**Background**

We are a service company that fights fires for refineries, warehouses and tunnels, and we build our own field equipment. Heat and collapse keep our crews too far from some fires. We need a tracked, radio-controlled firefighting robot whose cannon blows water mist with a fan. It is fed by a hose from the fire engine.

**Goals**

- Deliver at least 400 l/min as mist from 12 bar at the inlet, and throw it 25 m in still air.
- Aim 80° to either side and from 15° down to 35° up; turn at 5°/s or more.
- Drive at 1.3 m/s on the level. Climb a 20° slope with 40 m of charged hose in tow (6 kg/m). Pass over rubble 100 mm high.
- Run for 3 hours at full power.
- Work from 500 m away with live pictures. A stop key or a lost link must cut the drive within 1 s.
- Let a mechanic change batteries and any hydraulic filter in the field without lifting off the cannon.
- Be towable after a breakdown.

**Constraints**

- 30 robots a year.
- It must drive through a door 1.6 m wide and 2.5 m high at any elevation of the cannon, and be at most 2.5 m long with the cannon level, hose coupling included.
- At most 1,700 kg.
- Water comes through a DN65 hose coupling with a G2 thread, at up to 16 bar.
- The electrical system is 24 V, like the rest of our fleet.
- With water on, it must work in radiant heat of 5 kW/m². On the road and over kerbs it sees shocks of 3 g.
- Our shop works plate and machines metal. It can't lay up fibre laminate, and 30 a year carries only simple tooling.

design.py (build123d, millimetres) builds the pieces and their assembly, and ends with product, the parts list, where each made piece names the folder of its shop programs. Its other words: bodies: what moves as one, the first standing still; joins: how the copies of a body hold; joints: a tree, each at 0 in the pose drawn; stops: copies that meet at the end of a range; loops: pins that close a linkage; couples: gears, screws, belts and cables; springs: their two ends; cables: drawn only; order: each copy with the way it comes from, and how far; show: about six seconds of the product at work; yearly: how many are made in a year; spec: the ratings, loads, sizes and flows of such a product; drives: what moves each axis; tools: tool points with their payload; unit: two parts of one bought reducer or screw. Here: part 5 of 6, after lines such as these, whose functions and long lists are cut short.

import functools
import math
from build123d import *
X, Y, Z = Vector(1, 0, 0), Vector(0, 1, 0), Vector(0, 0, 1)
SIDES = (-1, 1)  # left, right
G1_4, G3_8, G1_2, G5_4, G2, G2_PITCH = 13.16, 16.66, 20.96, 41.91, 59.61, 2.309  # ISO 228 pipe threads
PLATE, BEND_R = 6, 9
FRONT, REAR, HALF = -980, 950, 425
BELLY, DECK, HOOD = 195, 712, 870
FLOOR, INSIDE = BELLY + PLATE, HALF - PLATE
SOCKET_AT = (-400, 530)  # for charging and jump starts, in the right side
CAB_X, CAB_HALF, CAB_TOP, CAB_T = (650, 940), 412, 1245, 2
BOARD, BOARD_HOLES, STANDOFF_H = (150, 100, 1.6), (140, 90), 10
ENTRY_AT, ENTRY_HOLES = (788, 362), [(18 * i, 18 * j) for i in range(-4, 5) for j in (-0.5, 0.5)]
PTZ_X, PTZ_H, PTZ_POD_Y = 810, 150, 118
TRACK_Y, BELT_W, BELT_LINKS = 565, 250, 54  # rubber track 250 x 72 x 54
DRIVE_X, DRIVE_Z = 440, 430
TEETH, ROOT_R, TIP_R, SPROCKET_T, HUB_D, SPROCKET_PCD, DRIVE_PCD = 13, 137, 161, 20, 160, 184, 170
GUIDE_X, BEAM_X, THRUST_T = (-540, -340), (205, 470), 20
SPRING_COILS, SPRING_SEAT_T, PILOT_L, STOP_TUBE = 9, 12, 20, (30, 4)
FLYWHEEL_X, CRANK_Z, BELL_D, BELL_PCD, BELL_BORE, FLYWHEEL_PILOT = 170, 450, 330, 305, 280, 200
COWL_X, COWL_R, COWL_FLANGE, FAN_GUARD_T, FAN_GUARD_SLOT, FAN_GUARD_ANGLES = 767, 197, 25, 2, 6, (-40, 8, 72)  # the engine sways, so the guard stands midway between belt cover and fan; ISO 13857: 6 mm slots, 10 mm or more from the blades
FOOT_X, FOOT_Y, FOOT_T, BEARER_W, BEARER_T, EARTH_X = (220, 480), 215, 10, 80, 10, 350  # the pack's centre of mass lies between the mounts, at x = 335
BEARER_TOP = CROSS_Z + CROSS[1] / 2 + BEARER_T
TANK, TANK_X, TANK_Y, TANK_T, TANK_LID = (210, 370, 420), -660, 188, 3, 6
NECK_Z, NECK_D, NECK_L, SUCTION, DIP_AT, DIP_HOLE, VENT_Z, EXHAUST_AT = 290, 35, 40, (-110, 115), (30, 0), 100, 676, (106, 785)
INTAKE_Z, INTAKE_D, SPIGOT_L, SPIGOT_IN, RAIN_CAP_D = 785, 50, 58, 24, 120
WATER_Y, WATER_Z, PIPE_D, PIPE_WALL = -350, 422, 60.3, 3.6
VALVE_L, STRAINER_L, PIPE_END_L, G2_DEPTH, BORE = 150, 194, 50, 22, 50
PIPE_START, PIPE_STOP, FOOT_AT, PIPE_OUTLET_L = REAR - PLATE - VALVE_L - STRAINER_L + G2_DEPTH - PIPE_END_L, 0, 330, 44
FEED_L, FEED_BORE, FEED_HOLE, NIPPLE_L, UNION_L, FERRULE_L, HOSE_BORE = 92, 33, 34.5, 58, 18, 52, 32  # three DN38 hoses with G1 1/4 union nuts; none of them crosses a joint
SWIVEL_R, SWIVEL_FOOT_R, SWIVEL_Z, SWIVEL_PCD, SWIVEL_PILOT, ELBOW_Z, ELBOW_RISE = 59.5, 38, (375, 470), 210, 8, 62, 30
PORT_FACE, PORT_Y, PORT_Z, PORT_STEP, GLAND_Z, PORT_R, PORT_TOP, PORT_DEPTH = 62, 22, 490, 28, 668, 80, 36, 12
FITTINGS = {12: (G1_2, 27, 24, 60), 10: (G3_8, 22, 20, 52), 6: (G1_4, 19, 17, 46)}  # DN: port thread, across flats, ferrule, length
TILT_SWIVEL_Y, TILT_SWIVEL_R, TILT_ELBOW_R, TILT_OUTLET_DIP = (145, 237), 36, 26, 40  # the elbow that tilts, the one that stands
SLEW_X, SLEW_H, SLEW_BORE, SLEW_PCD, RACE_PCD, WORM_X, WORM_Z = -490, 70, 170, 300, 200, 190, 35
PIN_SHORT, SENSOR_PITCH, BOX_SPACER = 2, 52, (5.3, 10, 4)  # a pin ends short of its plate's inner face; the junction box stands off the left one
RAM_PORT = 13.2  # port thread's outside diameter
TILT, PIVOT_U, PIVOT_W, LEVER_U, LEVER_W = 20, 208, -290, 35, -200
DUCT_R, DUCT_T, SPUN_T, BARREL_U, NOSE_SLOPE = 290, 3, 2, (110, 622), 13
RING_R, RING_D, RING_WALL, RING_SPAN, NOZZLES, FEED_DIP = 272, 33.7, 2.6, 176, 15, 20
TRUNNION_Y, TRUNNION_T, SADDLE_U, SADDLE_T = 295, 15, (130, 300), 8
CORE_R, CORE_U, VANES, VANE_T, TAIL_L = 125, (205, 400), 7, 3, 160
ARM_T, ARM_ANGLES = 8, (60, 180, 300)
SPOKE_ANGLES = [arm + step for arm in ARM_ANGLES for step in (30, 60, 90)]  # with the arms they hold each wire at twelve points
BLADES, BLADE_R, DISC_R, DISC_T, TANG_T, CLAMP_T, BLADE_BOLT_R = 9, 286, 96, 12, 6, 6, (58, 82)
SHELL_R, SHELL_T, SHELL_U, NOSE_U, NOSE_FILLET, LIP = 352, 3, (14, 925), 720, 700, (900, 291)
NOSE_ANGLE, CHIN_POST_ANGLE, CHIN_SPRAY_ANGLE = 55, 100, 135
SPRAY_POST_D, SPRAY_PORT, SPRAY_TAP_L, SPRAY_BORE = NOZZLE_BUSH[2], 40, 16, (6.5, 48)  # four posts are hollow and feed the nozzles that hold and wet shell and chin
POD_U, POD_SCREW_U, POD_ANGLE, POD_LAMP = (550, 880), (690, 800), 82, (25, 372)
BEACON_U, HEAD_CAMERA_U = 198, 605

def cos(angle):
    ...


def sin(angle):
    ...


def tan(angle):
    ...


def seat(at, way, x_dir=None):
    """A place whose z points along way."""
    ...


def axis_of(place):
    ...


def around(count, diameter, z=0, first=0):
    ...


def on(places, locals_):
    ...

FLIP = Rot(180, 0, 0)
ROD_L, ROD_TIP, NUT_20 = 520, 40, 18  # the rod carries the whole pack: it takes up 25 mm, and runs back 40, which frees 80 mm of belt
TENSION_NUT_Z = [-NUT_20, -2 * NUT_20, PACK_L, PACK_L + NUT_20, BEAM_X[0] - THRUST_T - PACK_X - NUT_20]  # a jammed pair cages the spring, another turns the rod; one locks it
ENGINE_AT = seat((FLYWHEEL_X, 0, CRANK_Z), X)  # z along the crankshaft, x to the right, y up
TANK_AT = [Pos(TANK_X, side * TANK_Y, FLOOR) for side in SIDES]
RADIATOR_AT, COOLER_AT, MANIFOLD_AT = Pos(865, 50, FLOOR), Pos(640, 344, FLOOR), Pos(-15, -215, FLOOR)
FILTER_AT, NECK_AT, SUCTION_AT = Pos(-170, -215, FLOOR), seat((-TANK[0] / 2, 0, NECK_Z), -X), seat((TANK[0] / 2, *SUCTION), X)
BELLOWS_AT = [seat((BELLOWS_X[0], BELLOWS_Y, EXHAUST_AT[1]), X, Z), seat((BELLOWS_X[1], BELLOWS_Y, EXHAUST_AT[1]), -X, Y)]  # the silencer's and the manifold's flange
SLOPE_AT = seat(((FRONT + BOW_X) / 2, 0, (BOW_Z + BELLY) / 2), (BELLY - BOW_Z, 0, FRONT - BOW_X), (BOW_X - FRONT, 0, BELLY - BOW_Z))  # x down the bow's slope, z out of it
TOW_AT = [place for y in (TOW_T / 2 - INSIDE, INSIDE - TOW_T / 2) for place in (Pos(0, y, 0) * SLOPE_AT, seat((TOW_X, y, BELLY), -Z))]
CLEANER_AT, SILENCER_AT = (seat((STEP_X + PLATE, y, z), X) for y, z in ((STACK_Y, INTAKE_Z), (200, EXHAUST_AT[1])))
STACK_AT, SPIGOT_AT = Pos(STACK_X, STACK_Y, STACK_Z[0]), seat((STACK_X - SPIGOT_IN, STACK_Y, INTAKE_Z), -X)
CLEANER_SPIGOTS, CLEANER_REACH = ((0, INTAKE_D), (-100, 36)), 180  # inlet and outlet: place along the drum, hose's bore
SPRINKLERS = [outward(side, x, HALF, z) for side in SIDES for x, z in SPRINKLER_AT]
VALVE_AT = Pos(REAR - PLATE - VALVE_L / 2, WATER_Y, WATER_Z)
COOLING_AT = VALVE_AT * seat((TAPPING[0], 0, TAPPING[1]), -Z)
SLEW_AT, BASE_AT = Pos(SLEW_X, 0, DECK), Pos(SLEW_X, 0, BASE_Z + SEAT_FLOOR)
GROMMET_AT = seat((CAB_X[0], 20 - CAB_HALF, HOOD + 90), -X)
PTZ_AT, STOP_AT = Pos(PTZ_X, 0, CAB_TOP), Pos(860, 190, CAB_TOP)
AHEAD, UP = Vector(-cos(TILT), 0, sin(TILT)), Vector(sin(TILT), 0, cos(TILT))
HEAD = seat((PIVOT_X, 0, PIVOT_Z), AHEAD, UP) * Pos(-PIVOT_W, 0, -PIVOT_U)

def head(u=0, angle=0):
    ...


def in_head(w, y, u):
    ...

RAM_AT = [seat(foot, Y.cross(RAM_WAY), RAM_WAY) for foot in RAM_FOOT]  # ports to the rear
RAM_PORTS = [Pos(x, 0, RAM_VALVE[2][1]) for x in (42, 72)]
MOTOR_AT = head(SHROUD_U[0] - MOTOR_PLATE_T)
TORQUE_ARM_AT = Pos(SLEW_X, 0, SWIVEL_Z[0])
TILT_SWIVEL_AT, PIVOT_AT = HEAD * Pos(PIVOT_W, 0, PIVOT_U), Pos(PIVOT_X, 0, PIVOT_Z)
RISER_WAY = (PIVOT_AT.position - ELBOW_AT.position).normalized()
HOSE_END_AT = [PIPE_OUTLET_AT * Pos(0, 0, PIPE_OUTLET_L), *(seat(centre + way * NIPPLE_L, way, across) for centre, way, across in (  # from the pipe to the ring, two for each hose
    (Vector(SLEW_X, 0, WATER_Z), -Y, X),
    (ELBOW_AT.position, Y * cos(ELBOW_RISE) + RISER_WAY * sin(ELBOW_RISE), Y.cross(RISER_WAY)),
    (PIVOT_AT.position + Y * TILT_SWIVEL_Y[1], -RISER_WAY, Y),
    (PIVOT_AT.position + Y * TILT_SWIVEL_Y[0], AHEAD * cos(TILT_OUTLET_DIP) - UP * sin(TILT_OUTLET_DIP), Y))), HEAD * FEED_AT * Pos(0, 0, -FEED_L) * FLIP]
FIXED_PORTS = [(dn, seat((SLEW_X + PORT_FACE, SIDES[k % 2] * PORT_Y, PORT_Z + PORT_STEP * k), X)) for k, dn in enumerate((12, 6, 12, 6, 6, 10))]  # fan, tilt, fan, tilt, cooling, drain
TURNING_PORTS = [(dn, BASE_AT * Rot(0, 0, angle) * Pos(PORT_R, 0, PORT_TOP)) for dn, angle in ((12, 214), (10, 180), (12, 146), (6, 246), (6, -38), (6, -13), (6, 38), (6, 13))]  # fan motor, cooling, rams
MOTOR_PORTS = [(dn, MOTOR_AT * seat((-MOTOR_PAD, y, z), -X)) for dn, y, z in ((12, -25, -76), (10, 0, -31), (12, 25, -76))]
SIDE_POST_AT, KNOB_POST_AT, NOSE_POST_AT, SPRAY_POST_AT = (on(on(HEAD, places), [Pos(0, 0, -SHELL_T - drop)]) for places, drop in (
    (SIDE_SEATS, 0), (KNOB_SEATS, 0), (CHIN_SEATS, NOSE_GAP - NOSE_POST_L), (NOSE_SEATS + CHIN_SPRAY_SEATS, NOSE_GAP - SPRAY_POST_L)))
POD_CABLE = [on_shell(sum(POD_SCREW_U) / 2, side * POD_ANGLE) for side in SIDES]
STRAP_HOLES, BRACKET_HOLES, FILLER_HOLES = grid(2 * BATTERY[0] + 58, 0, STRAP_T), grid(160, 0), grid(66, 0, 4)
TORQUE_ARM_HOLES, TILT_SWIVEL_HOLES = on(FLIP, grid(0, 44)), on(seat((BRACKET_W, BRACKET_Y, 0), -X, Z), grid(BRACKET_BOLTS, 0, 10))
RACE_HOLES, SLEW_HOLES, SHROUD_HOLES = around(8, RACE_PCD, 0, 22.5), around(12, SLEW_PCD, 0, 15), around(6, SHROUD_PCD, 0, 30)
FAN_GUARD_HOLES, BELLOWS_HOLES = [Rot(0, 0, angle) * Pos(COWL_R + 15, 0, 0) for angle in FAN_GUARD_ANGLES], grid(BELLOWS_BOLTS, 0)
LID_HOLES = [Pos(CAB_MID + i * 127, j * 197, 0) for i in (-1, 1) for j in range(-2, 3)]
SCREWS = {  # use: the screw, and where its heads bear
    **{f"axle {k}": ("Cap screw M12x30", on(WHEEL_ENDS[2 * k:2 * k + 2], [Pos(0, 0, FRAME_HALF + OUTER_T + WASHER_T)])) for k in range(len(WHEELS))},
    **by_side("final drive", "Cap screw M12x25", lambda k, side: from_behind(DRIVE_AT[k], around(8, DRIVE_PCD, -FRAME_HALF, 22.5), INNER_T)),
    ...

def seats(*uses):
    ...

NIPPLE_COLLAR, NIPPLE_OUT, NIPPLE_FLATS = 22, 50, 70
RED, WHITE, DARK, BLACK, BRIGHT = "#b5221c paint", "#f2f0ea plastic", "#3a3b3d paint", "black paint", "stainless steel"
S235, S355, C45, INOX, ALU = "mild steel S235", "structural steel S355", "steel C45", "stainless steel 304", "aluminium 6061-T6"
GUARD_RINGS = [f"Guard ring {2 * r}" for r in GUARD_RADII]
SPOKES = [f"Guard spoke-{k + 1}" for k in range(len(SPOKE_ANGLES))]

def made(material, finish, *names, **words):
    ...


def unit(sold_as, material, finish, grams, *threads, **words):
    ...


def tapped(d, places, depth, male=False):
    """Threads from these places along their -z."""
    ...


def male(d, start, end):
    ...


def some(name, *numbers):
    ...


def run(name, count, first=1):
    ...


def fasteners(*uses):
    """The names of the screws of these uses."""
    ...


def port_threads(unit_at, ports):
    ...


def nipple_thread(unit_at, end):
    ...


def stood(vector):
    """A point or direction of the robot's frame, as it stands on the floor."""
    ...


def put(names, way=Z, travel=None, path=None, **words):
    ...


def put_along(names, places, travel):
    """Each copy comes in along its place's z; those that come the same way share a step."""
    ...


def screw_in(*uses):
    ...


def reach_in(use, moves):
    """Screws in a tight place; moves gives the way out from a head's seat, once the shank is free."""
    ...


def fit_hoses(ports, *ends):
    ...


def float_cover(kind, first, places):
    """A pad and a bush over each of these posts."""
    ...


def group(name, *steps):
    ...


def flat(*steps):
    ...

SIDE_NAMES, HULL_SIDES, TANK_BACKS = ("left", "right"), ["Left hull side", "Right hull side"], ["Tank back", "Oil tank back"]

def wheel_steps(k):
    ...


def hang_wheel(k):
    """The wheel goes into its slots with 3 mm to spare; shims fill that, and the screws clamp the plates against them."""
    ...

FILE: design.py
def track_steps(k):
    name, out, n = SIDE_NAMES[k], Y * SIDES[k], k + 1
    nuts, rod_end = run("Nut M20", 5, 5 * k + 1), ROD_L - ROD_TIP
    return flat(
        [wheel_steps(6 * k + j) for j in range(6)],
        group(f"{name} fork", put(f"Fork back-{n}"), put(f"Fork slider-{n}", X, 20), put(f"Slider plate-{n}", X, 20), put(f"Fork leg-{2 * k + 1}", -out, 20), put(f"Fork leg-{2 * k + 2}", out, 20), hang_wheel(6 * k)),
        group(f"{name} spring stop", put(f"Spring seat-{n}"), put(f"Stop tube-{n}", -X, 20)),
        group(f"{name} spring pack", put(f"Tension rod-{n}"), [put(nut, -X, 70) for nut in nuts[:2]], [put(piece, X, ROD_L) for piece in (f"Sliding seat-{n}", f"Recoil spring-{n}", f"@{name} spring stop")],
              [put(nut, X, rod_end + 5 - z) for nut, z in zip(nuts[2:], TENSION_NUT_Z[2:])]),
        group(f"{name} track frame", put(f"Inner track plate-{n}"), put([f"Track beam-{n}", f"Fork guide-{n}"], out, 20), put(f"Thrust plate-{n}", out, 20), put(f"Outer track plate-{n}", out, 20),
              put(f"@{name} spring pack", path=[X * -47, Z * 160]), put(f"@{name} fork", -X, 300), *(hang_wheel(6 * k + j) for j in range(1, 6)),
              put([f"Final drive-{n}", f"Drive hub-{n}"], out, 260), screw_in(f"{name} final drive"), put(f"Sprocket-{n}", out, 100), screw_in(f"{name} sprocket")),
        put(f"@{name} track frame", out, 100), screw_in(f"{name} frame"),
        put(f"Track-{n}", in_place="wound"),  # the endless belt is lifted over the wheels with the spring pack run back
        put(run("Cover spacer", 6, 6 * k + 1), out, 50), put(f"Track cover-{n}", out, 30), screw_in(f"{name} track cover"))


def tank_steps(n):
    back = [put("Tank back", Z, 430)] if n == 1 else [put("Oil tank back", Z, 430), put("Tank neck-3", X, 20)]
    return group(f"tank {n}", put(f"Tank base-{n}"), put(f"Tank front-{n}", Z, 20), back, put(f"Tank top-{n}", Z, 20), put(f"Tank neck-{n}", -X, 20), put(f"Drain plug-{n}", -Z, 20),
                 put(f"Tank flange-{n}", Z, 390))


HULL_STEPS = flat(
    put("Belly"), put("Left hull side", -Y, 30), put("Right hull side", Y, 30), put("Rear wall", X, 80), put(run("Cross beam", 2), Y, 960),
    put(some("Mount plate", 1, 2), -Y, 20), put(some("Mount plate", 3, 4), Y, 20), put([*run("Engine bearer", 2), "Battery tray", "Torque fork"], Z, 700),
    put(run("Deck ledge", 2), Z, 20), put(run("Hood ledge", 2), Z, 20), put_along(run("Tow lug", 4), TOW_AT, 20))
INSIDE_STEPS = flat(
    put([*run("Headlamp", 2), "Bow camera", "Isolator", *run("Ranger", 2)], -X, 60), screw_in("headlamps", "bow units"), put("Junction box-1", X, 30), screw_in("bow junction"),
    put(["Rear lamp", "Rear lamp lens"], X, 20), screw_in("rear lamp"), put("Ranger-3", X, 30), put_along(run("Sprinkler", 4), SPRINKLERS, 25),
    put("Jump socket", Y, 45), reach_in("socket", lambda at: [Y * -50, Z * 220]), put("Radiator seal", path=[X * -20, Z * 660]),
    group("inlet", put(["Water valve", "Valve ball"]), put("Strainer", -X, 30), put("Cooling valve", -Z, 20)),
    put("@inlet", path=[X * -25, Y * 50, Z * 620]), put("Inlet nipple", X, 40), put(["Hose coupling", "Hose tail"], X, 40),
    group("pipe", put("Water pipe"), put("Pipe end", X, 20), put("Pipe outlet", -X, 20), put("Pipe foot", -Z, 20), fit_hoses([], 0)),
    put("@pipe", path=[X * -23, Y * 8, Z * 680]), screw_in("pipe foot"),
    tank_steps(1), tank_steps(2), [put(f"@tank {n}", Z, 520) for n in (1, 2)], screw_in("tanks", "tank flanges"),
    put("Radiator", path=[X * -7, Z * 680]), put(["Oil cooler", "Valve block", "Oil filter"], Z, 680), screw_in("floor units"), put(run("Engine mount", 4), Z, 600), screw_in("earth"),
    group("engine", put(["Engine", "Crankshaft"]), put("Pump coupling", -X, 40), screw_in("pump coupling"), put("Pump plate", -X, 20), screw_in("pump plate")),
    put("@engine", path=[Z * 8, X * -55, Z * 650]), screw_in("engine"), [put(f"Fan guard-{n}", path=[Y * 50 * side, Z * 650]) for n, side in zip((1, 2), SIDES)],
    reach_in("fan guard", lambda at: [Y * (math.copysign(274, at.Y) - at.Y)] * (abs(at.Y) > 100) + [Z * 600]),
    group("pumps", put(["Pump stack", "Pump shaft"]), put("Coupling hub", X, 40)), put("@pumps", path=[X * -50, Z * 500]), screw_in("pump"),
    put("Battery-1", Z, 680), put("Battery-2", Z, 680), group("battery strap", put("Battery strap"), put("Battery pad", -Z, 200)),
    put("@battery strap", Z, 680), screw_in("battery strap"), put("Pole fuse", Z, 500))
COVER_STEPS = flat(
    group("pedestal", put("Pedestal base"), put("Pedestal seat", Z, 30), put(run("Cheek", 2), Z, 20), put(["Front cross plate", "Rear cross plate"], Z, 520), put("Stop post-3", -Z, 20), put("Swivel fork", -Y, 20),
          [put(names, Y * side, 25) for n, side in zip((1, 2), SIDES) for names in (f"Ram foot boss-{n}", [f"Cheek panel-{n}", f"Ram pin-{n}"])], screw_in("panels")),
    group("deck", put("Deck"), put("Deck seat", -Z, 30), put(run("Deck rib", 2), -Z, 20), put(run("Stop post", 2), Z, 20), put("Deck grommet", Z, 20),
          put(["Slew housing", "Slew ring", "Slew worm", "Slew motor"], Z, 20), screw_in("slew drive"), put(run("Filler", 2), Z, 60), screw_in("fillers"),
          put("@pedestal", Z, 120), screw_in("pedestal"), put(["Swivel body", "Swivel elbow"], Z, 940), screw_in("swivel"), put("Torque arm", -Z, 20), screw_in("torque arm"),
          fit_hoses(FIXED_PORTS + TURNING_PORTS, 1, 2)),  # the union's hoses are screwed on before the deck is lowered
    group("bulkhead", put("Bulkhead"), put(["Air cleaner", "Silencer"], X, 20), screw_in("bulkhead units")),
    put("@deck", Z, 520), screw_in("deck"), put("Bow cover", axis_of(SLOPE_AT), 20), screw_in("bow cover"),  # once the filler and vent hoses are clipped on
    put("@bulkhead", Z, 240), screw_in("bulkhead"), put("Bellows", Z, 140),
    reach_in("bellows", lambda at: [Y * 50] * (at.Z < EXHAUST_AT[1] - 1) + [Z * 160]), put("Tail pipe", Y, 100),
    put("Rear door", X, 20), screw_in("door"),
    group("cabinet", put("Cabinet floor"), put("Cabinet wall", Z, 20), put("Cabinet front", -X, 20), put("Cabinet frame", Z, 20),
          put("Intake stack", Z, 170), put("Intake floor", -Z, 20), put("Intake spigot", -X, 20), put("Drain valve", -Z, 20)),
    put("@cabinet", Z, 220), put("Rain cap", Z, 40), put("Grommet", -X, 10), screw_in("cabinet"), put("Hood", Z, 420), screw_in("hood"),
    put(run("Tray damper", 4), Z, 390), put("Cable entry", path=[Z * 40, Y * -60, Z * 350]), screw_in("cable entry"),
    group("tray", put("Tray"), put(["Controller", "Safety relay", "Radio", "Video radio", "Slew driver", "Fuse box", *run("Standoff", 4)], Z, 20), screw_in("modules"), put("Stop board", Z, 20), screw_in("board")),
    put("@tray", Z, 360), screw_in("tray"), put("Lid gasket", Z, 20), put(run("Lid spacer", len(LID_HOLES)), Z, 10),
    group("lid", put("Cabinet lid"), put(["Camera foot", "Camera turret", "Camera pods", *run("Camera window", 2)], Z, 20), screw_in("camera head"),
          put(["Stop button body", "Stop button head"], Z, 20), put(run("Antenna", 2), Z, 20), put(["Stop button nut", *run("Nut M12", 2)], -Z, 20), put("Stop button contacts", -Z, 20)),
    put("@lid", Z, 60), screw_in("lid"))
HEAD_STEPS = flat(

    group("vanes", put("Core tube"), put("Tail cone", AHEAD, 20), put_along(run("Guide vane", VANES), on(HEAD, [p * Rot(0, 90, 0) for p in around(VANES, 0)]), 20)),
    group("ring", put("Ring feed"), put("Ring half-1", Y, 20), put("Ring half-2", -Y, 20), put(run("Nozzle socket", 2 * NOZZLES), AHEAD, 20)),
    group("cone", put("Outlet cone"), put_along(run("Spray post", 4) + run("Nose post", 2), SPRAY_POST_AT + NOSE_POST_AT, 20), put("Outlet plate", AHEAD, 30), put("@ring", AHEAD, 170), put(run("Nozzle", 2 * NOZZLES), AHEAD, 15),
          fit_hoses([], 5)),
    group("rotor", put("Rotor hub"), put(run("Blade", BLADES), AHEAD, 70), put("Blade clamp", AHEAD, 40), screw_in("blades")),
    group("spindle", put("Bearing sleeve"), put("Spindle", AHEAD, 380),
          [put([f"Spindle bearing inner-{n}", f"Spindle bearing outer-{n}"], way, 150) for n, way in ((1, -AHEAD), (2, AHEAD))],
          [put(f"{name}-{first + n}", way, 140) for name, first in (("Bearing cap", 0), ("Shaft seal", 24)) for n, way in ((1, -AHEAD), (2, AHEAD))],
          screw_in("bearing caps"), put(run("Key", 2), UP, 20), put("Jaw coupling", -AHEAD, 60)),
    group("fan motor", put(["Fan motor", "Motor shaft"]), put("Motor hub", AHEAD, 40)),
    group("tilt swivel", put(["Tilt swivel body", "Tilt swivel elbow"]), fit_hoses([], 3, 4)),
    group("fan drive", put("Shroud"), put("Shroud ring-1", -AHEAD, 20), put("Shroud ring-2", AHEAD, 20),
          put_along(run("Motor arm", 3), [head(0, a) * Rot(0, 90, 0) for a in ARM_ANGLES], 20), put("Rim", AHEAD, 20),
          put_along(SPOKES, [head(0, a) * Rot(0, 90, 0) for a in SPOKE_ANGLES], 40), put(GUARD_RINGS, AHEAD, 130),
          put("@spindle", AHEAD, 290), put("Fairing", AHEAD, 310), screw_in("sleeve"), put("@rotor", AHEAD, 70), put("Hub washer", AHEAD, 20), screw_in("hub"),
          put("Motor plate", -AHEAD, 20), screw_in("motor plate"), put("@fan motor", -AHEAD, 120), screw_in("fan motor"), fit_hoses(MOTOR_PORTS)),
    group("shell", put("Shell"), put("Left pod", -Y, 40), put("Right pod", Y, 40), screw_in("pods"), put(run("Pod lamp", 2), AHEAD, 40), put("Beacon", UP, 20), put(["Head camera", "Camera hood"], UP, 20), screw_in("shell units")),
    group("head", put("Barrel"), put("@vanes", AHEAD, 430), put("Inlet bell", -AHEAD, 20), put("Inlet flange", AHEAD, 630), put("Barrel flange", AHEAD, 20), put(run("Saddle", 2), -UP, 220), put("Trunnion plate-1", -Y, 20), put("Trunnion plate-2", Y, 20),
          put("Swivel bracket", -UP, 100), put_along(run("Side post", 4) + run("Knob post", 2), SIDE_POST_AT + KNOB_POST_AT, 20),
          [put(names, Y * side, 25) for n, side in zip((1, 2), SIDES) for names in (f"Ram head boss-{n}", [f"Tilt bush-{n}", f"Ram pin-{n + 2}"])],
          [put(names, path=[Y * 30 * side, UP * -120]) for side, names in ((-1, "Tilt sensor"), (-1, fasteners("tilt sensor")), (1, run("Box spacer", 2)), (1, "Junction box-2"), (1, fasteners("head junction")))],
          put("@tilt swivel", -UP, 120), screw_in("tilt swivel"),
          put("@cone", AHEAD, 30), screw_in("cone"), put(run("Dowel", 2), -AHEAD, 20), put("@fan drive", -AHEAD, 220), screw_in("rim"),
          put("@shell", UP, 420), float_cover("Cover", 1, SIDE_POST_AT + KNOB_POST_AT), float_cover("Nozzle", 1, SPRAY_POST_AT[:2]), screw_in("shell"),
          put_along(run("Shell knob", 2) + run("Flank knob", 2) + run("Shell sprinkler", 2), KNOB_POST_AT + SIDE_POST_AT[::2] + SPRAY_POST_AT[:2], 25),
          put("Chin", -UP, 360), float_cover("Cover", 7, NOSE_POST_AT), float_cover("Nozzle", 3, SPRAY_POST_AT[2:]), screw_in("chin"), put_along(run("Shell sprinkler", 2, 3), SPRAY_POST_AT[2:], 25)))
PEDESTAL_STEPS = flat(
    HEAD_STEPS,
    group("sensor pin", put("Tilt pin-2"), put("Magnet", -Y, 10)), put("@head", path=[RISER_WAY * 45, Z * 320]), put(run("Tilt shim", 2), X, 130), put("Tilt pin-1", -Y, 35), put("@sensor pin", Y, 35), screw_in("tilt pins"),
    [put(names, Y * side, 45) for n, side in zip((1, 2), SIDES) for names in ([f"Ram barrel-{n}", f"Ram rod-{n}"], some("Washer M10", n, n + 2), some("Lock nut M10", n, n + 2))],
    put("Service deck", path=[Z * 3, Y * 880]), screw_in("service deck"))

WHEEL_BEARING = "cylindrical roller bearing NJ205 E, 25 x 52 x 15, 27 kN static"
FINAL_DRIVE = "hydraulic final drive: 20 cm3 piston motor, planetary reducer 16:1, parking brake, towing disconnect, speed pickup, 1000 N m"
ENGINE = "diesel engine, 4 cylinders, 1.5 l, 26 kW at 3000 rpm, with fan, belt cover, coolant filler, 24 V starter and 24 V 40 A alternator with avalanche diodes, 58 V"
PUMPS = "tandem closed-circuit piston pump 2 x 11 cm3, 250 bar, 24 V proportional control, flushing valves, with 5 cm3 charge pump and 11 cm3 variable fan pump on one DN35 inlet, SAE B"
PUMP_COUPLING = "plug-in flywheel coupling: nylon flange 200 and crowned steel clamp hub for a 13-tooth 16/32 spline, 200 N m, 0.5 mm offset"
JAW_COUPLING = "jaw coupling size 28 with steel clamp hubs, keyed bores 19.05 and 30, 160 N m"
SLEW_DRIVE = "slew drive: worm reducer 61:1 on a four-point ball ring, with 24 V 150 W planetary gear motor (18 N m, 60 rpm) and absolute encoder"
RAM = "hydraulic cylinder 32/20 x 200, spherical eyes for 16 mm pins, with flanged double counterbalance valve, 180 bar"
FAN_MOTOR = "hydraulic piston motor 12 cm3, 210 bar, 3600 rpm, SAE A with 19.05 keyed shaft, with coasting check valve and speed sensor"
VALVE = "ball valve DN50, G2, 16 bar, stainless, upstream G1/2 tapping, with 24 V 20 W worm actuator, 40 N m, capacitor return to shut and hand wheel"
SWIVEL = "rotary union DN50, 16 bar, stainless, on ball bearings, flanged rotor, G1 1/4 side inlet and elbow, with five oil passages for 250 bar, a cooling passage and a slip ring for supply, CAN and video"
TILT_SWIVEL = "swivel joint DN32 with two elbows and a foot, G1 1/4, 25 bar, stainless, on two ball races"
PTZ = "pan-tilt camera head, daylight and thermal, with two worm gear servo motors and a slip ring, foot gasket, 24 V 40 W, IP67"
COUPLING, STOP = "fire hose coupling DN65 on G2, with bound hose tail", "emergency stop button 22 mm, 40 mm head, twist release, 2 NC"
BAR_LAMP, HEAD_CAMERA = "light bar of seven LEDs, 24 V 18 W, IP67", "bullet camera 24 V 5 W, IP67"
behind = lambda d, holes: tapped(d, on(FLIP, holes), 13)

HOSE, LEAD, PLUS = "black rubber", "black plastic", "red plastic"


def cable(d, finish, *way, bend=3.5):
    """A line through corners, rounded at bend times its diameter, or at a corner's fourth number.
    A body's name stands before the corners that it carries; the first of them is the free loop from the body before."""
    corners, body = [], "hull"
    for item in way:
        if isinstance(item, str):
            body = item
        else:
            corners.append((body, Vector(*tuple(item)[:3]), (*item, bend * d)[3]))
    ways = [(q[1] - p[1]).normalized() for p, q in zip(corners, corners[1:])]
    points = [(*corners[0][:2], ways[0])]
    for (before, _, _), (body, corner, r), a, b in zip(corners, corners[1:], ways, ways[1:]):
        reach = r * tan(a.get_angle(b) / 2)
        points += [(before, corner - a * reach, a), (body, corner + b * reach, b)]
    points.append((*corners[-1][:2], ways[-1]))
    points = [p for p, q in zip(points, points[1:] + [None]) if not q or (q[1] - p[1]).length > 1]
    return {"d": d, "finish": finish, "through": [[body, stood(at), stood(along)] for body, at, along in points]}


def from_cabinet(hole, socket, lane):
    """Up from a socket, over the modules and down through a grommet of the cable entry."""
    x, y = (a + b for a, b in zip(ENTRY_AT, ENTRY_HOLES[hole]))
    return [socket, (*socket[:2], 1000 + 11 * hole), (x, y, 1000 + 11 * hole), (x, y, lane)]


def jumper(d, a, b, z):
    return cable(d, LEAD, a, (*a[:2], z), (*b[:2], z), b)


def on_duct(radius, angle, u):
    return in_head(radius * cos(angle), radius * sin(angle), u)


def round_duct(u, start, end, radius=DUCT_R + 9):
    """Clipped round the barrel, under the shell."""
    count = math.ceil(abs(end - start) / 15)
    return [on_duct(radius, start + (end - start) * k / count, u) for k in range(count + 1)]


def from_head_box(w, u, lane):
    return ["head", in_head(w, HEAD_BOX_FACE, u), in_head(w, HEAD_BOX_FACE + 38, u), in_head(w + 25, HEAD_BOX_FACE + 38, lane)]


def to_pod(side):
    angle, middle = side * POD_ANGLE, sum(POD_SCREW_U) / 2
    hole = HEAD * POD_CABLE[side > 0]
    return [on_duct(DUCT_R + 9, angle, 540), on_duct(330, angle, 600), on_duct(330, angle, 645), on_duct(305, angle, 700), (hole * Pos(0, 0, -32)).position, (hole * Pos(0, 0, 24)).position,
            in_head(POD_LAMP[0], side * POD_LAMP[1], middle + 45), in_head(POD_LAMP[0], side * POD_LAMP[1], POD_U[1] - 30)]


def out_of(place, *distances):
    return [(place * Pos(0, 0, out)).position for out in distances]


def from_port(port, out):
    """From the end of a port's fitting to a corner that much further out."""
    length = FITTINGS[port[0]][3]
    return out_of(port[1], length, length + out)


def to_union(k, out):
    return from_port(FIXED_PORTS[k], out)[::-1]


def water_hose(body, first, radius, *corners):
    """From a hose end to the next."""
    return cable(50, HOSE, body, *out_of(HOSE_END_AT[first], FERRULE_L), *corners, *out_of(HOSE_END_AT[first + 1], FERRULE_L), bend=radius / 50)


def to_gland(x, y):
    """Round a corner at x into the slip ring's fixed side."""
    return [(x, y, GLAND_Z), (SLEW_X + PORT_FACE, y, GLAND_Z)]


def from_gland(angle):
    """Up from the slip ring's turning side."""
    return ["pedestal", *out_of(BASE_AT * Rot(0, 0, angle) * Pos(PORT_R, 0, PORT_TOP), 0, 70)]


def from_valves(d, x, z, lane, rise, *way):
    """From the valve block, along a lane under the pumps and up from x = rise."""
    return cable(d, HOSE, (x, -170, z), (x, lane, z), (rise, lane, z), *way)


def to_fan_motor(d, k, y):
    """The loop lies in the plane of the tilt."""
    return cable(d, HOSE, "pedestal", *from_port(TURNING_PORTS[k], 20), "head", (*in_head(-385, y, 385), 150), in_head(-388, y, -20), *from_port(MOTOR_PORTS[k], 100)[::-1])


def to_ram(k, port):
    mouth, (start, top) = (RAM_AT[k] * RAM_PORTS[port]).position, from_port(TURNING_PORTS[4 + 2 * k + port], 56)
    behind_port = mouth + axis_of(RAM_AT[k]) * (62 + 22 * port)
    return cable(13, HOSE, "pedestal", start, top, (behind_port.X, top.Y, behind_port.Z), f"{SIDE_NAMES[k]} ram barrel", behind_port, mouth)


def to_spray_post(k):
    angle, post = SIDES[k % 2] * (NOSE_ANGLE, CHIN_SPRAY_ANGLE)[k // 2], SPRAY_POST_AT[k]
    return [on_duct(318, angle, 550), on_duct(332, angle, 600), on_duct(332, angle, 645), *((post * Pos(x, 0, -SPRAY_PORT)).position for x in (90, SPRAY_POST_D / 2))]


def from_cooling(k, z):
    x = COOLING_AT.position.X + 16 * k - 55
    return [(x, WATER_Y + 22, 295), (x, -280, 295), (x, -280, z)]


def on_tank(side, dy, z=660, way=1):
    """A port in the rear of a tank flange's dome, or in its front."""
    return (TANK_X + DIP_AT[0] + way * math.sqrt(42 ** 2 - dy ** 2), side * TANK_Y + dy, z)


def along_side(hole, socket, y, z):
    """Forward along the right side, clear of the batteries' way out."""
    return [*from_cabinet(hole, socket, z), (560, y, z)]


DRIVE_END, BOW_FACE, BOX_FACE, HEAD_BOX_FACE = TRACK_Y - 165, FRONT + PLATE, FRONT + PLATE + 24, BOX_SPACER[2] + 24 - TRUNNION_Y
SUCTION_END, COOLER_FACE = (TANK_AT[1] * SUCTION_AT * Pos(0, 0, NECK_L)).position, COOLER_AT.position.Y - 32
WATER_HOSES = [
    cable(72, "#e4ddcc rubber", (REAR + 145, WATER_Y, WATER_Z), (1290, WATER_Y, WATER_Z, 800), (1720, -335, 280, 900), (2080, -335, 36, 450), (2260, -335, 36)),  # from the fire engine
    water_hose("hull", 0, 230, (SLEW_X, WATER_Y, WATER_Z)),  # pipe to rotary union
    water_hose("pedestal", 2, 230, *out_of(HOSE_END_AT[2], TILT_SWIVEL_Y[1] / cos(ELBOW_RISE) - NIPPLE_L)),  # riser, to the swivel on the tilt axis
    water_hose("head", 4, 200, *out_of(HOSE_END_AT[4], 182), *out_of(HOSE_END_AT[5], 150)),  # swivel to ring
    # self-cooling: the hull's four sprinklers, and through the rotary union the covers' four
    cable(12, HOSE, *from_cooling(0, 560), (770, -280, 560), (640, -335, 560), (-336, -335, 560), *to_union(4, 46)),
    cable(12, HOSE, *from_cooling(1, 576), (770, -280, 576), (640, -350, 576), (-420, -350, 576), (-520, -350, 664), (-836, -350, 664), (-836, -405, 664)),
    cable(12, HOSE, *from_cooling(2, 592), (770, -280, 592), (640, -335, 592), (-400, -335, 592), (-510, -330, 664), (-785, -330, 648), (-785, 280, 648), (-836, 340, 664), (-836, 405, 664)),
    cable(12, HOSE, *from_cooling(3, 828), (613, -280, 828), (613, -405, 828)),
    cable(12, HOSE, *from_cooling(4, 812), (920, 200, 812), (613, 200, 828), (613, 405, 828)),
    cable(12, HOSE, "pedestal", *from_port(TURNING_PORTS[3], 20), "head", (*in_head(-440, -160, 255), 600), on_duct(322, -CHIN_SPRAY_ANGLE, 255), *to_spray_post(2)),
    cable(12, HOSE, "head", *round_duct(495, 1 - NOSE_ANGLE, NOSE_ANGLE, 318), *to_spray_post(1)),
    cable(12, HOSE, "head", *round_duct(440, 1 - CHIN_SPRAY_ANGLE, -NOSE_ANGLE, 318), *to_spray_post(0)),
    cable(12, HOSE, "head", *round_duct(495, -1 - CHIN_SPRAY_ANGLE, CHIN_SPRAY_ANGLE - 360, 318), *to_spray_post(3)),
]
OIL_HOSES = [
    *(cable(20, HOSE, (x, side * 58, 478), (x, side * y, 478), (port, side * y, 478), (port, side * DRIVE_END, 478))  # closed travel circuits; the charge pump makes up their oil
      for side, x, y, port in ((-1, -100, 285, 418), (-1, -50, 255, 462), (1, 60, 285, 418), (1, 110, 255, 462))),
    cable(10, HOSE, (65, -238, 270), (135, -238, 270), (135, -238, 382), (DRIVE_X, -238, 382), (DRIVE_X, -DRIVE_END, 382)),  # brake release
    cable(10, HOSE, (65, -194, 270), (135, -194, 270), (135, -194, 350), (135, 300, 350), (DRIVE_X, 300, 382), (DRIVE_X, DRIVE_END, 382)),
    cable(10, HOSE, (410, -DRIVE_END, 382), (410, -262, 382), (60, -262, 410), (60, -58, 410)),  # case drains: travel motors to the pump case
    cable(10, HOSE, (410, DRIVE_END, 382), (410, 335, 382), (130, 335, 410), (130, 58, 410)),
    cable(22, HOSE, (-215, 0, 515), (-215, 0, 610), (-15, -200, 570), (-15, -200, 336)),  # the pump case's 15 l/min join the valve block's return, through cooler and filter; their bypasses keep the case under 3 bar
    cable(16, HOSE, *to_union(5, 58)[::-1], (-318, TANK_Y - 24, 640), (-480, TANK_Y - 24, 660), on_tank(1, -24)),  # the fan motor's drain
    cable(44, HOSE, SUCTION_END, SUCTION_END + X * 55, (-328, 22, 425), (-272, 22, 425), bend=3.05),  # suction, 35 mm bore, from below the oil's level
    cable(20, HOSE, (-200, -52, 425), (-200, -125, 425), (-70, -200, 425), (-70, -200, 336)),  # fan pump to valve block
    cable(26, HOSE, (38, -170, 232), (38, 85, 232), (160, 85, 292), (280, 118, 290), (560, 118, 290), (720, 118, 270), (720, COOLER_FACE, 270), bend=3.1),  # return through cooler and filter
    cable(26, HOSE, (660, COOLER_FACE, 270), (660, 148, 270), (550, 148, 290), (260, 148, 290), (150, 116, 290), (-170, 100, 343), (-170, -179, 343), bend=3.1),
    cable(26, HOSE, (-206, -215, 343), (-425, -215, 343), (-425, -20, 235), (-425, TANK_Y + 20, 235), (-425, TANK_Y + 20, 660), on_tank(1, 20), bend=3.1),
    from_valves(20, -22, 232, -14, -190, (-296, -PORT_Y, 345), *to_union(0, 72)), from_valves(20, -72, 232, -40, -180, (-296, -95, 370), *to_union(2, 72)),  # fan
    from_valves(13, -47, 272, 60, -230, (-325, 112, 385), *to_union(1, 48)), from_valves(13, 6, 272, 78, -220, (-305, 132, 385), *to_union(3, 48)),  # tilt
    to_fan_motor(20, 0, -70), to_fan_motor(16, 1, -34), to_fan_motor(20, 2, 36),
    *(to_ram(k, port) for k in range(2) for port in range(2)),
]
ENGINE_HOSES = [
    *(cable(41, HOSE, (-930, side * TANK_Y, DECK - 55), (-930, side * TANK_Y, FLOOR + NECK_Z), (TANK_X - TANK[0] / 2 - NECK_L, side * TANK_Y, FLOOR + NECK_Z), bend=3.05) for side in SIDES),  # fillers
    *(cable(10, HOSE, on_tank(side, 0, VENT_Z, -1), (-730, side * TANK_Y, VENT_Z), (-860, side * TANK_Y, 697), (-906, side * TANK_Y, 697)) for side in SIDES),  # vents, up to the fillers' caps
    *(cable(10, HOSE, on_tank(-1, dy), (-500, dy - TANK_Y, 660), (-400, dy - 275, 650), (180, dy - 275, 605), (380, dy - 143, 590), (470, dy - 143, 590)) for dy in (8, -8)),  # fuel feed and return
    cable(44, HOSE, *out_of(CLEANER_AT * Pos(CLEANER_SPIGOTS[1][0], 0, 0), CLEANER_REACH, 215), (450, -315, 740), (450, -165, 695), bend=3.1),  # air cleaner to engine
    cable(INTAKE_D + 8, HOSE, *out_of(SPIGOT_AT, SPIGOT_L), *out_of(CLEANER_AT, CLEANER_REACH)),  # stack to air cleaner, clipped behind a bead at each end
    cable(32, HOSE, (665, 30, 770), (815, 30, 770)), cable(32, HOSE, (815, -122, 238), (690, -122, 238)),  # coolant
]
LEADS = [
    cable(12, LEAD, (-42, 155, 389), (-42, 155, 440), (-217, 347, 440), (-217, 347, 389)),  # the batteries in series
    cable(12, PLUS, (-265, 155, 398), (-330, 155, 398), (-470, 396, 440), (-840, 396, 440), (-840, 300, 410), (-840, 8, 410), (-860, 8, 500), (BOW_FACE + 39, 8, 500)),  # plus to the isolator
    cable(12, PLUS, (BOW_FACE + 39, -8, 500), (-815, -8, 500), (-815, -8, 585), (-815, 404, 585), (135, 404, 585), (135, 178, 535), (256, 178, 535)),  # isolator to starter
    cable(12, LEAD, (-36, 347, 389), (-36, 347, 520), (60, 120, 675), (210, 60, 675), (210, 60, 604)),  # minus to the engine's earth stud
    cable(12, LEAD, (EARTH_X, 115, 400), (EARTH_X, FOOT_Y, 400), (EARTH_X, FOOT_Y, BEARER_TOP + 8)),  # earth strap
    cable(12, PLUS, (-245, 155, 409), (-245, 155, 490), (SOCKET_AT[0] - 8, 290, SOCKET_AT[1]), (SOCKET_AT[0] - 8, HALF - 35, SOCKET_AT[1])),  # jump socket
    cable(12, LEAD, (-48, 347, 389), (-48, 347, 520), (SOCKET_AT[0] + 8, 325, SOCKET_AT[1]), (SOCKET_AT[0] + 8, HALF - 35, SOCKET_AT[1])),
    cable(10, PLUS, (660, 190, 600), (600, 190, 600), (540, 205, 572), (190, 205, 572), (110, 108, 572), (-218, 108, 560), (-218, 155, 470), (-218, 155, 409)),  # alternator to its fuse on the plus pole
    cable(10, PLUS, *from_cabinet(12, (844, 257, 959), 620), (640, 280, 620), (560, 240, 530), (500, 150, 530), (440, 150, 530)),  # supply of the fuse box, from the starter's stud
    cable(10, LEAD, *from_cabinet(14, (823, 245, 959), 600), (705, 275, 600), (705, 227.5, 600)),
    cable(10, LEAD, *from_cabinet(10, (858, 257, 959), 690), (703, 40, 690), (703, 40, 610)),  # engine: starter, glow, fuel valve, senders
    cable(6, LEAD, *from_cabinet(11, (831, 258, 959), 592), (740, 362, 592), (740, 362, 571)),  # oil cooler's fan
    cable(10, LEAD, *along_side(0, (749, 250, 947), 390, 660), (-150, 390, 660), (-230, 340, 660), (-230, 340, 747), (-278, 340, 747)),  # slew motor and encoder
    cable(9, LEAD, *along_side(1, (740, -196, 957), 406, 645), (-875, 406, 625), (-875, 200, 625), (-870, 10, 572), (BOX_FACE, 10, 572)),  # bow box
    cable(11, LEAD, *along_side(2, (792, -193, 957), 390, 634), (-330, 390, 634), (-330, 200, 662), *to_gland(-330, -8)),  # head box, to the slip ring and on from it
    cable(11, LEAD, *from_gland(272), "head", (*in_head(-440, -212, 210), 300), in_head(-312, -212, 217), in_head(-312, HEAD_BOX_FACE, 217)),
    cable(6, LEAD, *along_side(3, (834, -15, 941), 406, 620), (-348, 406, 610), (-348, 240, 682), (-348, 120, 682), *to_gland(-348, 22)),  # head camera, likewise
    cable(6, LEAD, *from_gland(294), "head", (*in_head(-440, -192, 156), 500), *round_duct(156, -140, 5), on_duct(DUCT_R + 9, 5, 300),
          on_duct(DUCT_R + 9, 0, HEAD_CAMERA_U - 75), on_duct(SHELL_R + 62, 0, HEAD_CAMERA_U - 75), on_duct(SHELL_R + 62, 0, HEAD_CAMERA_U - 45)),
    cable(6, LEAD, *along_side(5, (844, -2, 941), 390, 606), (-850, 390, 606), (-850, 0, 630), (FRONT, 0, 630)),  # bow camera
    cable(9, LEAD, *from_cabinet(4, (813, -201, 957), 619), (145, 353, 619), (145, 0, 630), (-72, 0, 630), (-72, 0, 565)),  # travel pumps' coils
    cable(9, LEAD, *from_cabinet(6, (794, -207, 957), 604), (125, 353, 604), (125, -120, 604), (40, -100, 420), (40, -100, 314), (40, -143, 314)),  # valve block
    cable(5, LEAD, *from_cabinet(7, (804, -204, 957), 585), (490, 371, 585), (490, 371, 430), (490, DRIVE_END, 430)),  # speed pickups
    cable(5, LEAD, *from_cabinet(8, (753, -202, 957), 720), (790, -240, 720), (470, -300, 500), (470, -300, 382), (470, -DRIVE_END, 382)),
    cable(7, LEAD, *from_cabinet(9, (745, -203, 957), 705), (790, 330, 705), (802, -290, 705), (860, -350, 705), (860, -350, 592)),  # water valve
    cable(5, LEAD, *from_cabinet(13, (778, -195, 957), 798), (834, 345, 798), (826, -250, 798), (826, -405, 700), (826, -405, 335), (815, -350, 335), (841, -350, 335)),  # cooling valve
    cable(5, LEAD, *from_cabinet(15, (777, -202, 957), 845), (852, 345, 845), (844, -250, 845), (902, -405, 700), (902, -405, 484), (902, -356, 484), (REAR - 24, -356, 490)),  # rear ranger
    cable(6, LEAD, *from_cabinet(16, (850, 135, 919), 836), (900, 280, 836), (900, 0, 836), (REAR, 0, 836)),  # rear lamp
    # bow box to lamps, rangers and tank senders
    *(cable(5, LEAD, (BOX_FACE, y, z), (BOX_FACE + out, y, z), (BOX_FACE + out, *end[1:]), end) for y, z, out, end in (
        (-10, 572, 52, (FRONT, -290, 610)), (10, 586, 52, (FRONT, 290, 610)), (-10, 558, 22, (FRONT + 24, -140, 560)), (10, 558, 22, (FRONT + 24, 140, 560)))),
    *(cable(5, LEAD, (BOX_FACE, side * 10, 544), (-860, side * 30, 544), (-800, side * 150, 665), (-740, side * TANK_Y, 665), on_tank(side, 0, 665, -1)) for side in SIDES),
    # head box to sensors, beacon and lamps
    cable(5, LEAD, "head", in_head(-305, HEAD_BOX_FACE, 199), in_head(-305, -150, 199), in_head(-305, -90, 146), in_head(-305, 240, 146), in_head(PIVOT_W, 278, 146), in_head(PIVOT_W, 278, PIVOT_U - 20)),
    cable(5, LEAD, "head", in_head(-297, HEAD_BOX_FACE, 217), in_head(-297, -180, 217), in_head(-385, -160, 200), in_head(-385, -160, -30), in_head(-235, -56, -385), in_head(-45, -56, -385)),
    cable(5, LEAD, *from_head_box(-282, 217, 174), *round_duct(174, -130, -POD_ANGLE), *to_pod(-1)),
    cable(5, LEAD, *from_head_box(-268, 217, 165), *round_duct(165, -130, 0), on_duct(DUCT_R + 9, 0, BEACON_U + 8), on_duct(SHELL_R - 20, 0, BEACON_U), on_duct(SHELL_R, 0, BEACON_U)),
    cable(5, LEAD, *from_head_box(-268, 199, 147), *round_duct(147, -130, POD_ANGLE), *to_pod(1)),
    # inside the cabinet: fuse box to controller, slew driver, stop board and safety relay
    jumper(8, (872, 250, 959), (848, -204, 957), 1094), jumper(8, (823, 260, 959), (736, 253, 947), 1008), jumper(7, (845, 246, 959), (842, 62, 919), 1006), jumper(8, (835, 245, 959), (835, -123, 979), 1124),
    # safety relay to controller, slew driver, watchdog contacts, the receiver's reset output and its two stop contacts, and stop button
    jumper(7, (754, -123, 979), (736, -207, 957), 1081), jumper(5, (805, -128, 979), (758, 253, 947), 1005), jumper(6, (789, -123, 979), (745, 135, 919), 1006), jumper(5, (773, -136, 979), (743, -8, 965), 1146),
    jumper(6, (749, -136, 979), (731, -1, 965), 999),
    cable(6, LEAD, (825, -125, 979), (825, -125, 1206), (865, 140, 1206), (865, 176, 1206)),
    # controller to slew driver, heartbeat input, radios and camera head
    jumper(5, (837, -202, 957), (737, 245, 947), 1209), jumper(5, (751, -208, 957), (738, 76, 919), 1220), jumper(5, (769, -196, 957), (755, -15, 965), 1047), jumper(5, (781, -207, 957), (837, -3, 941), 1109),
    cable(9, LEAD, (828, -200, 957), (816, -200, 1140), (788, -200, 1200), (PTZ_X, -6, 1200), (PTZ_X, -6, CAB_TOP)),
    cable(7, LEAD, (846, -10, 941), (846, -10, 1190), (PTZ_X, 7, 1200), (PTZ_X, 7, CAB_TOP)),  # the camera head's video
    cable(7, LEAD, *(PTZ_AT.position + Vector(0, y, z) for y, z in ((-62, 52), (-90, 52), (-90, 28))), bend=3.2),  # the loop at its foot
    cable(5, LEAD, (722, -7, 965), (722, -7, 1170), (810, -165, 1170), (810, -165, CAB_TOP - 16)), cable(5, LEAD, (868, -7, 941), (868, -7, 1190), (810, 290, 1200), (810, 290, CAB_TOP - 16)),  # antennas
    cable(6, LEAD, (760, -208, 957), (760, -208, 1000), GROMMET_AT.position + X * 50, GROMMET_AT.position - X * 30, (620, -440, 930), (670, -440, 841), (729, -432, 549), (735, -432, 480), (735, -372, 480)),  # water pressure sender
]

product = {
    "name": "Tracked fire-fighting turbine robot",
    "yearly": 30,
    "pieces": {
        **made(S235, RED, "Belly", *HULL_SIDES, "Rear wall", "Bulkhead", "Deck ledge", "Hood ledge", "Cross beam", "Mount plate", "Engine bearer", "Battery tray", "Tow lug", "Bow cover", "Deck", "Deck seat", "Service deck", "Deck rib", "Hood", "Rear door",
               "Cabinet floor", "Cabinet wall", "Cabinet front", "Cabinet frame", "Cabinet lid", "Pedestal base", "Pedestal seat", "Cheek", "Front cross plate", "Rear cross plate", "Stop post", "Ram foot boss",
               "Intake stack", "Intake floor", "Intake spigot", "Torque fork", "Swivel fork"),
        **made(S235, "#f2f0ea paint", "Cheek panel"),
        **made("foam", "black rubber", "Lid gasket", "Radiator seal", "Battery pad"),  # closed-cell EPDM sponge
        **made("silicone", "#f2f0ea rubber", "Cover pad", "Nozzle pad"),
        **made("FR4", "green", "Stop board"),
        **made(S355, DARK, "Inner track plate", "Outer track plate", "Track beam", "Fork guide", "Fork slider", "Slider plate", "Fork back", "Fork leg"),
        **made(S355, DARK, "Thrust plate", threads=tapped(20, [seat((0, 0, 0), X)], THRUST_T)),
        **made(S235, DARK, "Track cover", "Tank base", "Tank front", "Tank back", "Oil tank back", "Tank top", "Tank neck", "Battery strap", "Pump plate"),
        **made(S235, "zinc steel", "Cover spacer", "Stop tube", "Axle washer", "Tray", "Fan guard"),
        **made("spring steel", BLACK, "Recoil spring"),
        **made(C45, DARK, "Roller"),
        **made("alloy steel 42CrMo4", DARK, "Sprocket"),
        **made("ductile iron", DARK, "Idler"),
        **made(C45, "zinc steel", "Axle", "Ram pin"),
        **made(S355, "zinc steel", "Sliding seat"),
        **made(S355, "zinc steel", "Spring seat", threads=tapped(20, [Pos(0, 0, SPRING_SEAT_T)], SPRING_SEAT_T + PILOT_L)),
        **made("brass C360", "brass", "Inlet nipple", threads=male(G2, -4, -PLATE - G2_DEPTH + 2) + male(G2, NIPPLE_COLLAR + 4, NIPPLE_OUT)),
        **made(INOX, BRIGHT, "Pipe end", threads=male(G2, PIPE_END_L - G2_DEPTH, PIPE_END_L)),
        **made(INOX, BRIGHT, "Ring feed", threads=male(G5_4, UNION_L - FEED_L, -FEED_L)),
        **made(INOX, BRIGHT, "Pipe outlet", threads=male(G5_4, PIPE_OUTLET_L - UNION_L, PIPE_OUTLET_L)),
        **made(INOX, BRIGHT, "Seal collar", "Axle shim", "Lid spacer", "Tail pipe", "Water pipe", "Torque arm", "Pipe foot", "Tilt pin", "Tilt shim", "Ring half", "Nozzle socket", "Outlet plate", "Outlet cone", "Nose post", "Spray post",
               "Motor arm", "Shroud", "Shroud ring", "Guard spoke", *GUARD_RINGS, "Spindle", "Hub washer", "Cover bush", "Nozzle bush"),
        **made(INOX, "#8f1d1a paint", "Barrel", "Inlet bell", "Inlet flange", "Barrel flange", "Core tube", "Tail cone", "Guide vane", "Saddle", "Trunnion plate", "Ram head boss", "Side post", "Knob post", "Swivel bracket"),
        **made(INOX, BLACK, "Rim"),
        **made(ALU, "aluminium", "Bearing sleeve", "Bearing cap", "Motor plate", "Rotor hub", "Blade clamp"),
        **made("aluminium 3003-H14", "aluminium", "Fairing"),
        **made("PA6-GF30", "black plastic", "Blade"),
        **made("PA12", RED, "Left pod", "Right pod"),
        **made("PC V0", WHITE, "Shell", "Chin"),
        **{screw: {"bought": {"Cap": "ISO4762 ", "Button": "ISO7380 ", "Tapping": "TAPPING "}[screw.split()[0]] + screw.split()[-1], "finish": "zinc steel"} for screw, _ in SCREWS.values()},
        **{f"Nut M{d}": {"bought": f"ISO4032 M{d}"} for d in (12, 20)},
        "Lock nut M10": {"bought": "ISO7040 M10"},
        "Dowel": {"bought": "ISO2338 6x16"},
        "Drain plug": unit("screw plug DIN908 G3/8 with sealing ring", "steel", "zinc steel", 25, male(G3_8, 0, -12)),
        "Washer M10": {"bought": "ISO7089 M10"},
        "Box spacer": unit("spacer sleeve for M5, 5.3 x 10 x 4", "stainless steel", BRIGHT, 1.8),
        "Magnet": {"bought": "MAGNET 6x3"},
        "Deck grommet": unit("rubber grommet for a 16 mm hole, 16 x 10, 8 mm panel", "rubber", "black rubber", 3, flexible=True),
        "Grommet": unit("rubber grommet for a 12 mm hole, 12 x 8, 2 mm panel", "rubber", "black rubber", 0.95, flexible=True),
        "Tension rod": {"bought": f"ROD M20x{ROD_L}"},
        "Wheel bearing inner": unit(WHEEL_BEARING, "bearing steel", "steel", 40),
        "Wheel bearing outer": unit(WHEEL_BEARING, "bearing steel", "steel", 95),
        "Spindle bearing inner": unit("stainless ball bearing S6207-2RS, 35 x 72 x 17", "stainless steel", "steel", 90),
        "Spindle bearing outer": unit("stainless ball bearing S6207-2RS, 35 x 72 x 17", "stainless steel", "steel", 200),
        "Shaft seal": unit("rotary shaft seal 35 x 52 x 7, type AS, nbr", "rubber", "black rubber", 18),
        "Key": unit("parallel key DIN6885 A 8 x 7 x 40, steel C45", C45, "bright steel", 17),
        "Tilt bush": unit("flanged composite bush 30 x 34 x 16, flange 42", "mild steel strip with sintered bronze and PTFE lining", "bronze", 31),
        "Engine mount": unit("captive fail-safe rubber mount 50 x 30 M10, stud and tapped hole, 80 kg", "steel and rubber", "black rubber", 150, male(10, 0, -16), tapped(10, [Pos(0, 0, 30)], 12)),
        "Tray damper": unit("rubber buffer mount 20 x 20 M6, stud and tapped hole", "steel and rubber", "black rubber", 18, male(6, 0, -10), tapped(6, [Pos(0, 0, 20)], 8)),
        "Standoff": unit("hexagon standoff M3 x 10, male and female", "brass", "brass", 2, male(3, 0, -6), tapped(3, [Pos(0, 0, STANDOFF_H)], 6)),
        "Shell knob": unit("wing knob, M6 x 16 stainless stud", "PA6-GF30", "#8f1d1a plastic", 30, male(6, 0, -16)),
        "Flank knob": unit("star knob 28, M6 x 16 stainless stud", "PA6-GF30", "black plastic", 14, male(6, 0, -16)),
        "Track": unit("rubber track belt 250 x 72 x 54, steel cords and forged cores", "rubber NR", "#2b2b2d rubber", 78000),
        "Final drive": unit(FINAL_DRIVE, "ductile iron", DARK, 14000, tapped(12, around(8, DRIVE_PCD, -54, 22.5), 16)),
        "Drive hub": unit(FINAL_DRIVE, "ductile iron", DARK, 11000, tapped(12, around(9, SPROCKET_PCD, -SPROCKET_T / 2), 25)),
        "Engine": unit(ENGINE, "cast iron", "#54606b paint", 96000, tapped(10, on(FLIP, around(8, BELL_PCD, 0, 22.5)), 18), tapped(8, on(ENGINE_AT.inverse() * BELLOWS_AT[1], BELLOWS_HOLES), 12)),
        "Crankshaft": unit(ENGINE, "steel", "steel", 30000, tapped(8, on(Pos(0, 0, 30) * FLIP, around(6, 170)), 16)),
        "Pump coupling": unit(PUMP_COUPLING, "PA6-GF30", "black plastic", 450),

        "Coupling hub": unit(PUMP_COUPLING, "steel", "steel", 550),
        "Pump stack": unit(PUMPS, "cast iron", BLACK, 31000),
        "Pump shaft": unit(PUMPS, "steel", "steel", 2000),
        "Radiator": unit("engine radiator 560 x 590, 30 kW, with fan cowl and outlet duct", "aluminium", BLACK, 15000, tapped(5, on(on(RADIATOR_AT.inverse(), seats("fan guard")), [Pos(0, 0, -FAN_GUARD_T)]), 6)),
        "Oil cooler": unit("oil cooler 10 kW at 50 K, 60 l/min, with 1.5 bar bypass and fan 24 V 150 W", "aluminium", BLACK, 10500),
        "Valve block": unit("valve block: fan, tilt and brake valves, 24 V 1.2 A coils, relief and reducing valves, 210 bar, with a drain inlet to its return gallery", "steel", "zinc steel", 12000),
        "Oil filter": unit("hydraulic filter 10 micron, 60 l/min, G3/4, with 1.5 bar bypass; the element lifts out at the top", "aluminium", "#2a4d8f paint", 1800),
        "Air cleaner": unit("engine air cleaner, 2.5 m3/min, with beaded spigots 50 and 36", "PP", "black plastic", 1400, tapped(8, on(FLIP, BRACKET_HOLES), 14)),
        "Rain cap": unit("air intake rain cap for a 76 mm stack, with band clamp", "steel", BLACK, 480),
        "Drain valve": unit("duckbill drain valve G3/8, EPDM", "brass and rubber", "black rubber", 35, male(G3_8, 0, -8)),
        "Silencer": unit("exhaust silencer with spark arrester, lagged, with flanged inlet and clamp outlet", "stainless steel", BRIGHT, 4500,
                         tapped(8, on(FLIP, BRACKET_HOLES), 14), tapped(8, on(SILENCER_AT.inverse() * BELLOWS_AT[0], BELLOWS_HOLES), 12)),
        "Bellows": unit("exhaust bellows DN40 x 180 with loose oval flanges and gaskets", "stainless steel", BRIGHT, 850),
        "Battery": unit("AGM starter battery 12 V 60 Ah, EN 50342 L2", "PP", "black plastic", 17500),
        "Pole fuse": unit("battery pole clamp with 200 A and 60 A cube fuses and cover", "brass", "red plastic", 200),
        "Tank flange": unit("tank clean-out flange with gasket, two dip pipes, vent spigot and level sender", "aluminium", "aluminium", 1100),
        "Filler": unit("flush deck filler with vent spigot and vented, splash-proof cap, for 35 mm hose", "stainless steel", BRIGHT, 350),
        "Hose coupling": unit(COUPLING, "aluminium", "aluminium", 450, tapped(G2, [Pos(0, 0, NIPPLE_OUT)], NIPPLE_OUT - NIPPLE_COLLAR - 4)),
        "Hose tail": unit(COUPLING, "aluminium", BLACK, 550),
        "Water valve": unit(VALVE, "stainless steel", BRIGHT, 4600, tapped(G2, [seat(X * side * VALVE_L / 2, X * side) for side in SIDES], G2_DEPTH), tapped(G1_2, [VALVE_AT.inverse() * COOLING_AT], 14)),
        "Valve ball": unit(VALVE, "stainless steel", BRIGHT, 900),
        "Strainer": unit("Y strainer DN50, G2 with union, 0.8 mm mesh element, 16 bar, with pressure sender", "stainless steel", BRIGHT, 3200,
                         tapped(G2, [seat(X * G2_DEPTH, X)], G2_DEPTH, True), tapped(G2, [seat(X * -STRAINER_L, -X)], G2_DEPTH)),
        "Cooling valve": unit("solenoid valve G1/2, normally open, 24 V 8 W, 16 bar, with mesh and five-way branch", "brass", "brass", 1100, male(G1_2, 0, -14)),
        "Shell sprinkler": unit("flush deflector spray nozzle G1/4, 4 l/min at 10 bar", "stainless steel", BRIGHT, 28, male(G1_4, 0, -19)),
        "Swivel body": unit(SWIVEL, "stainless steel", BRIGHT, 22000, nipple_thread(BASE_AT, 1), port_threads(BASE_AT, FIXED_PORTS), tapped(10, on(BASE_AT.inverse() * TORQUE_ARM_AT, TORQUE_ARM_HOLES), 18)),
        "Swivel elbow": unit(SWIVEL, "stainless steel", BRIGHT, 11000, nipple_thread(BASE_AT, 2), port_threads(BASE_AT, TURNING_PORTS)),
        "Tilt swivel body": unit(TILT_SWIVEL, "stainless steel", BRIGHT, 1600, nipple_thread(TILT_SWIVEL_AT, 4)),
        "Tilt swivel elbow": unit(TILT_SWIVEL, "stainless steel", BRIGHT, 650, nipple_thread(PIVOT_AT, 3)),
        **{f"Hose fitting DN{dn}": unit(f"swaged hose end DN{dn} with union nut, on a {thread} adaptor with bonded seal, 275 bar", "steel", "zinc steel", grams, male(FITTINGS[dn][0], 0, 1 - PORT_DEPTH))
           for dn, thread, grams in ((12, "G1/2", 210), (10, "G3/8", 130), (6, "G1/4", 85))},
        "Hose end": unit("swaged hose end DN38 with G1 1/4 union nut and 60 deg sealing cone, 25 bar", "stainless steel", BRIGHT, 520, tapped(G5_4, [Pos()], UNION_L - 1)),
        "Nozzle": unit("full-cone spray nozzle G1/4, 16 l/min at 10 bar", "brass", "brass", 25, male(G1_4, 0, -10)),
        "Sprinkler": unit("flat-fan bulkhead spray nozzle G3/8, 6 l/min at 10 bar", "brass", "brass", 60, male(G3_8, 0, -20)),
        "Slew housing": unit(SLEW_DRIVE, "ductile iron", DARK, 22000, tapped(12, on(FLIP, RACE_HOLES), 22)),
        "Slew ring": unit(SLEW_DRIVE, "steel", DARK, 18000, tapped(12, around(12, SLEW_PCD, SLEW_H, 15), 25)),
        "Slew worm": unit(SLEW_DRIVE, "steel", "steel", 2000),
        "Slew motor": unit(SLEW_DRIVE, "steel", BLACK, 3200),
        "Ram barrel": unit(RAM, "steel", RED, 2300, tapped(RAM_PORT, RAM_PORTS, 12)),
        "Ram rod": unit(RAM, "steel, hard chromed", "chrome", 962),
        "Fan motor": unit(FAN_MOTOR, "steel", "#b9b6ae paint", 7000, port_threads(MOTOR_AT, MOTOR_PORTS)),
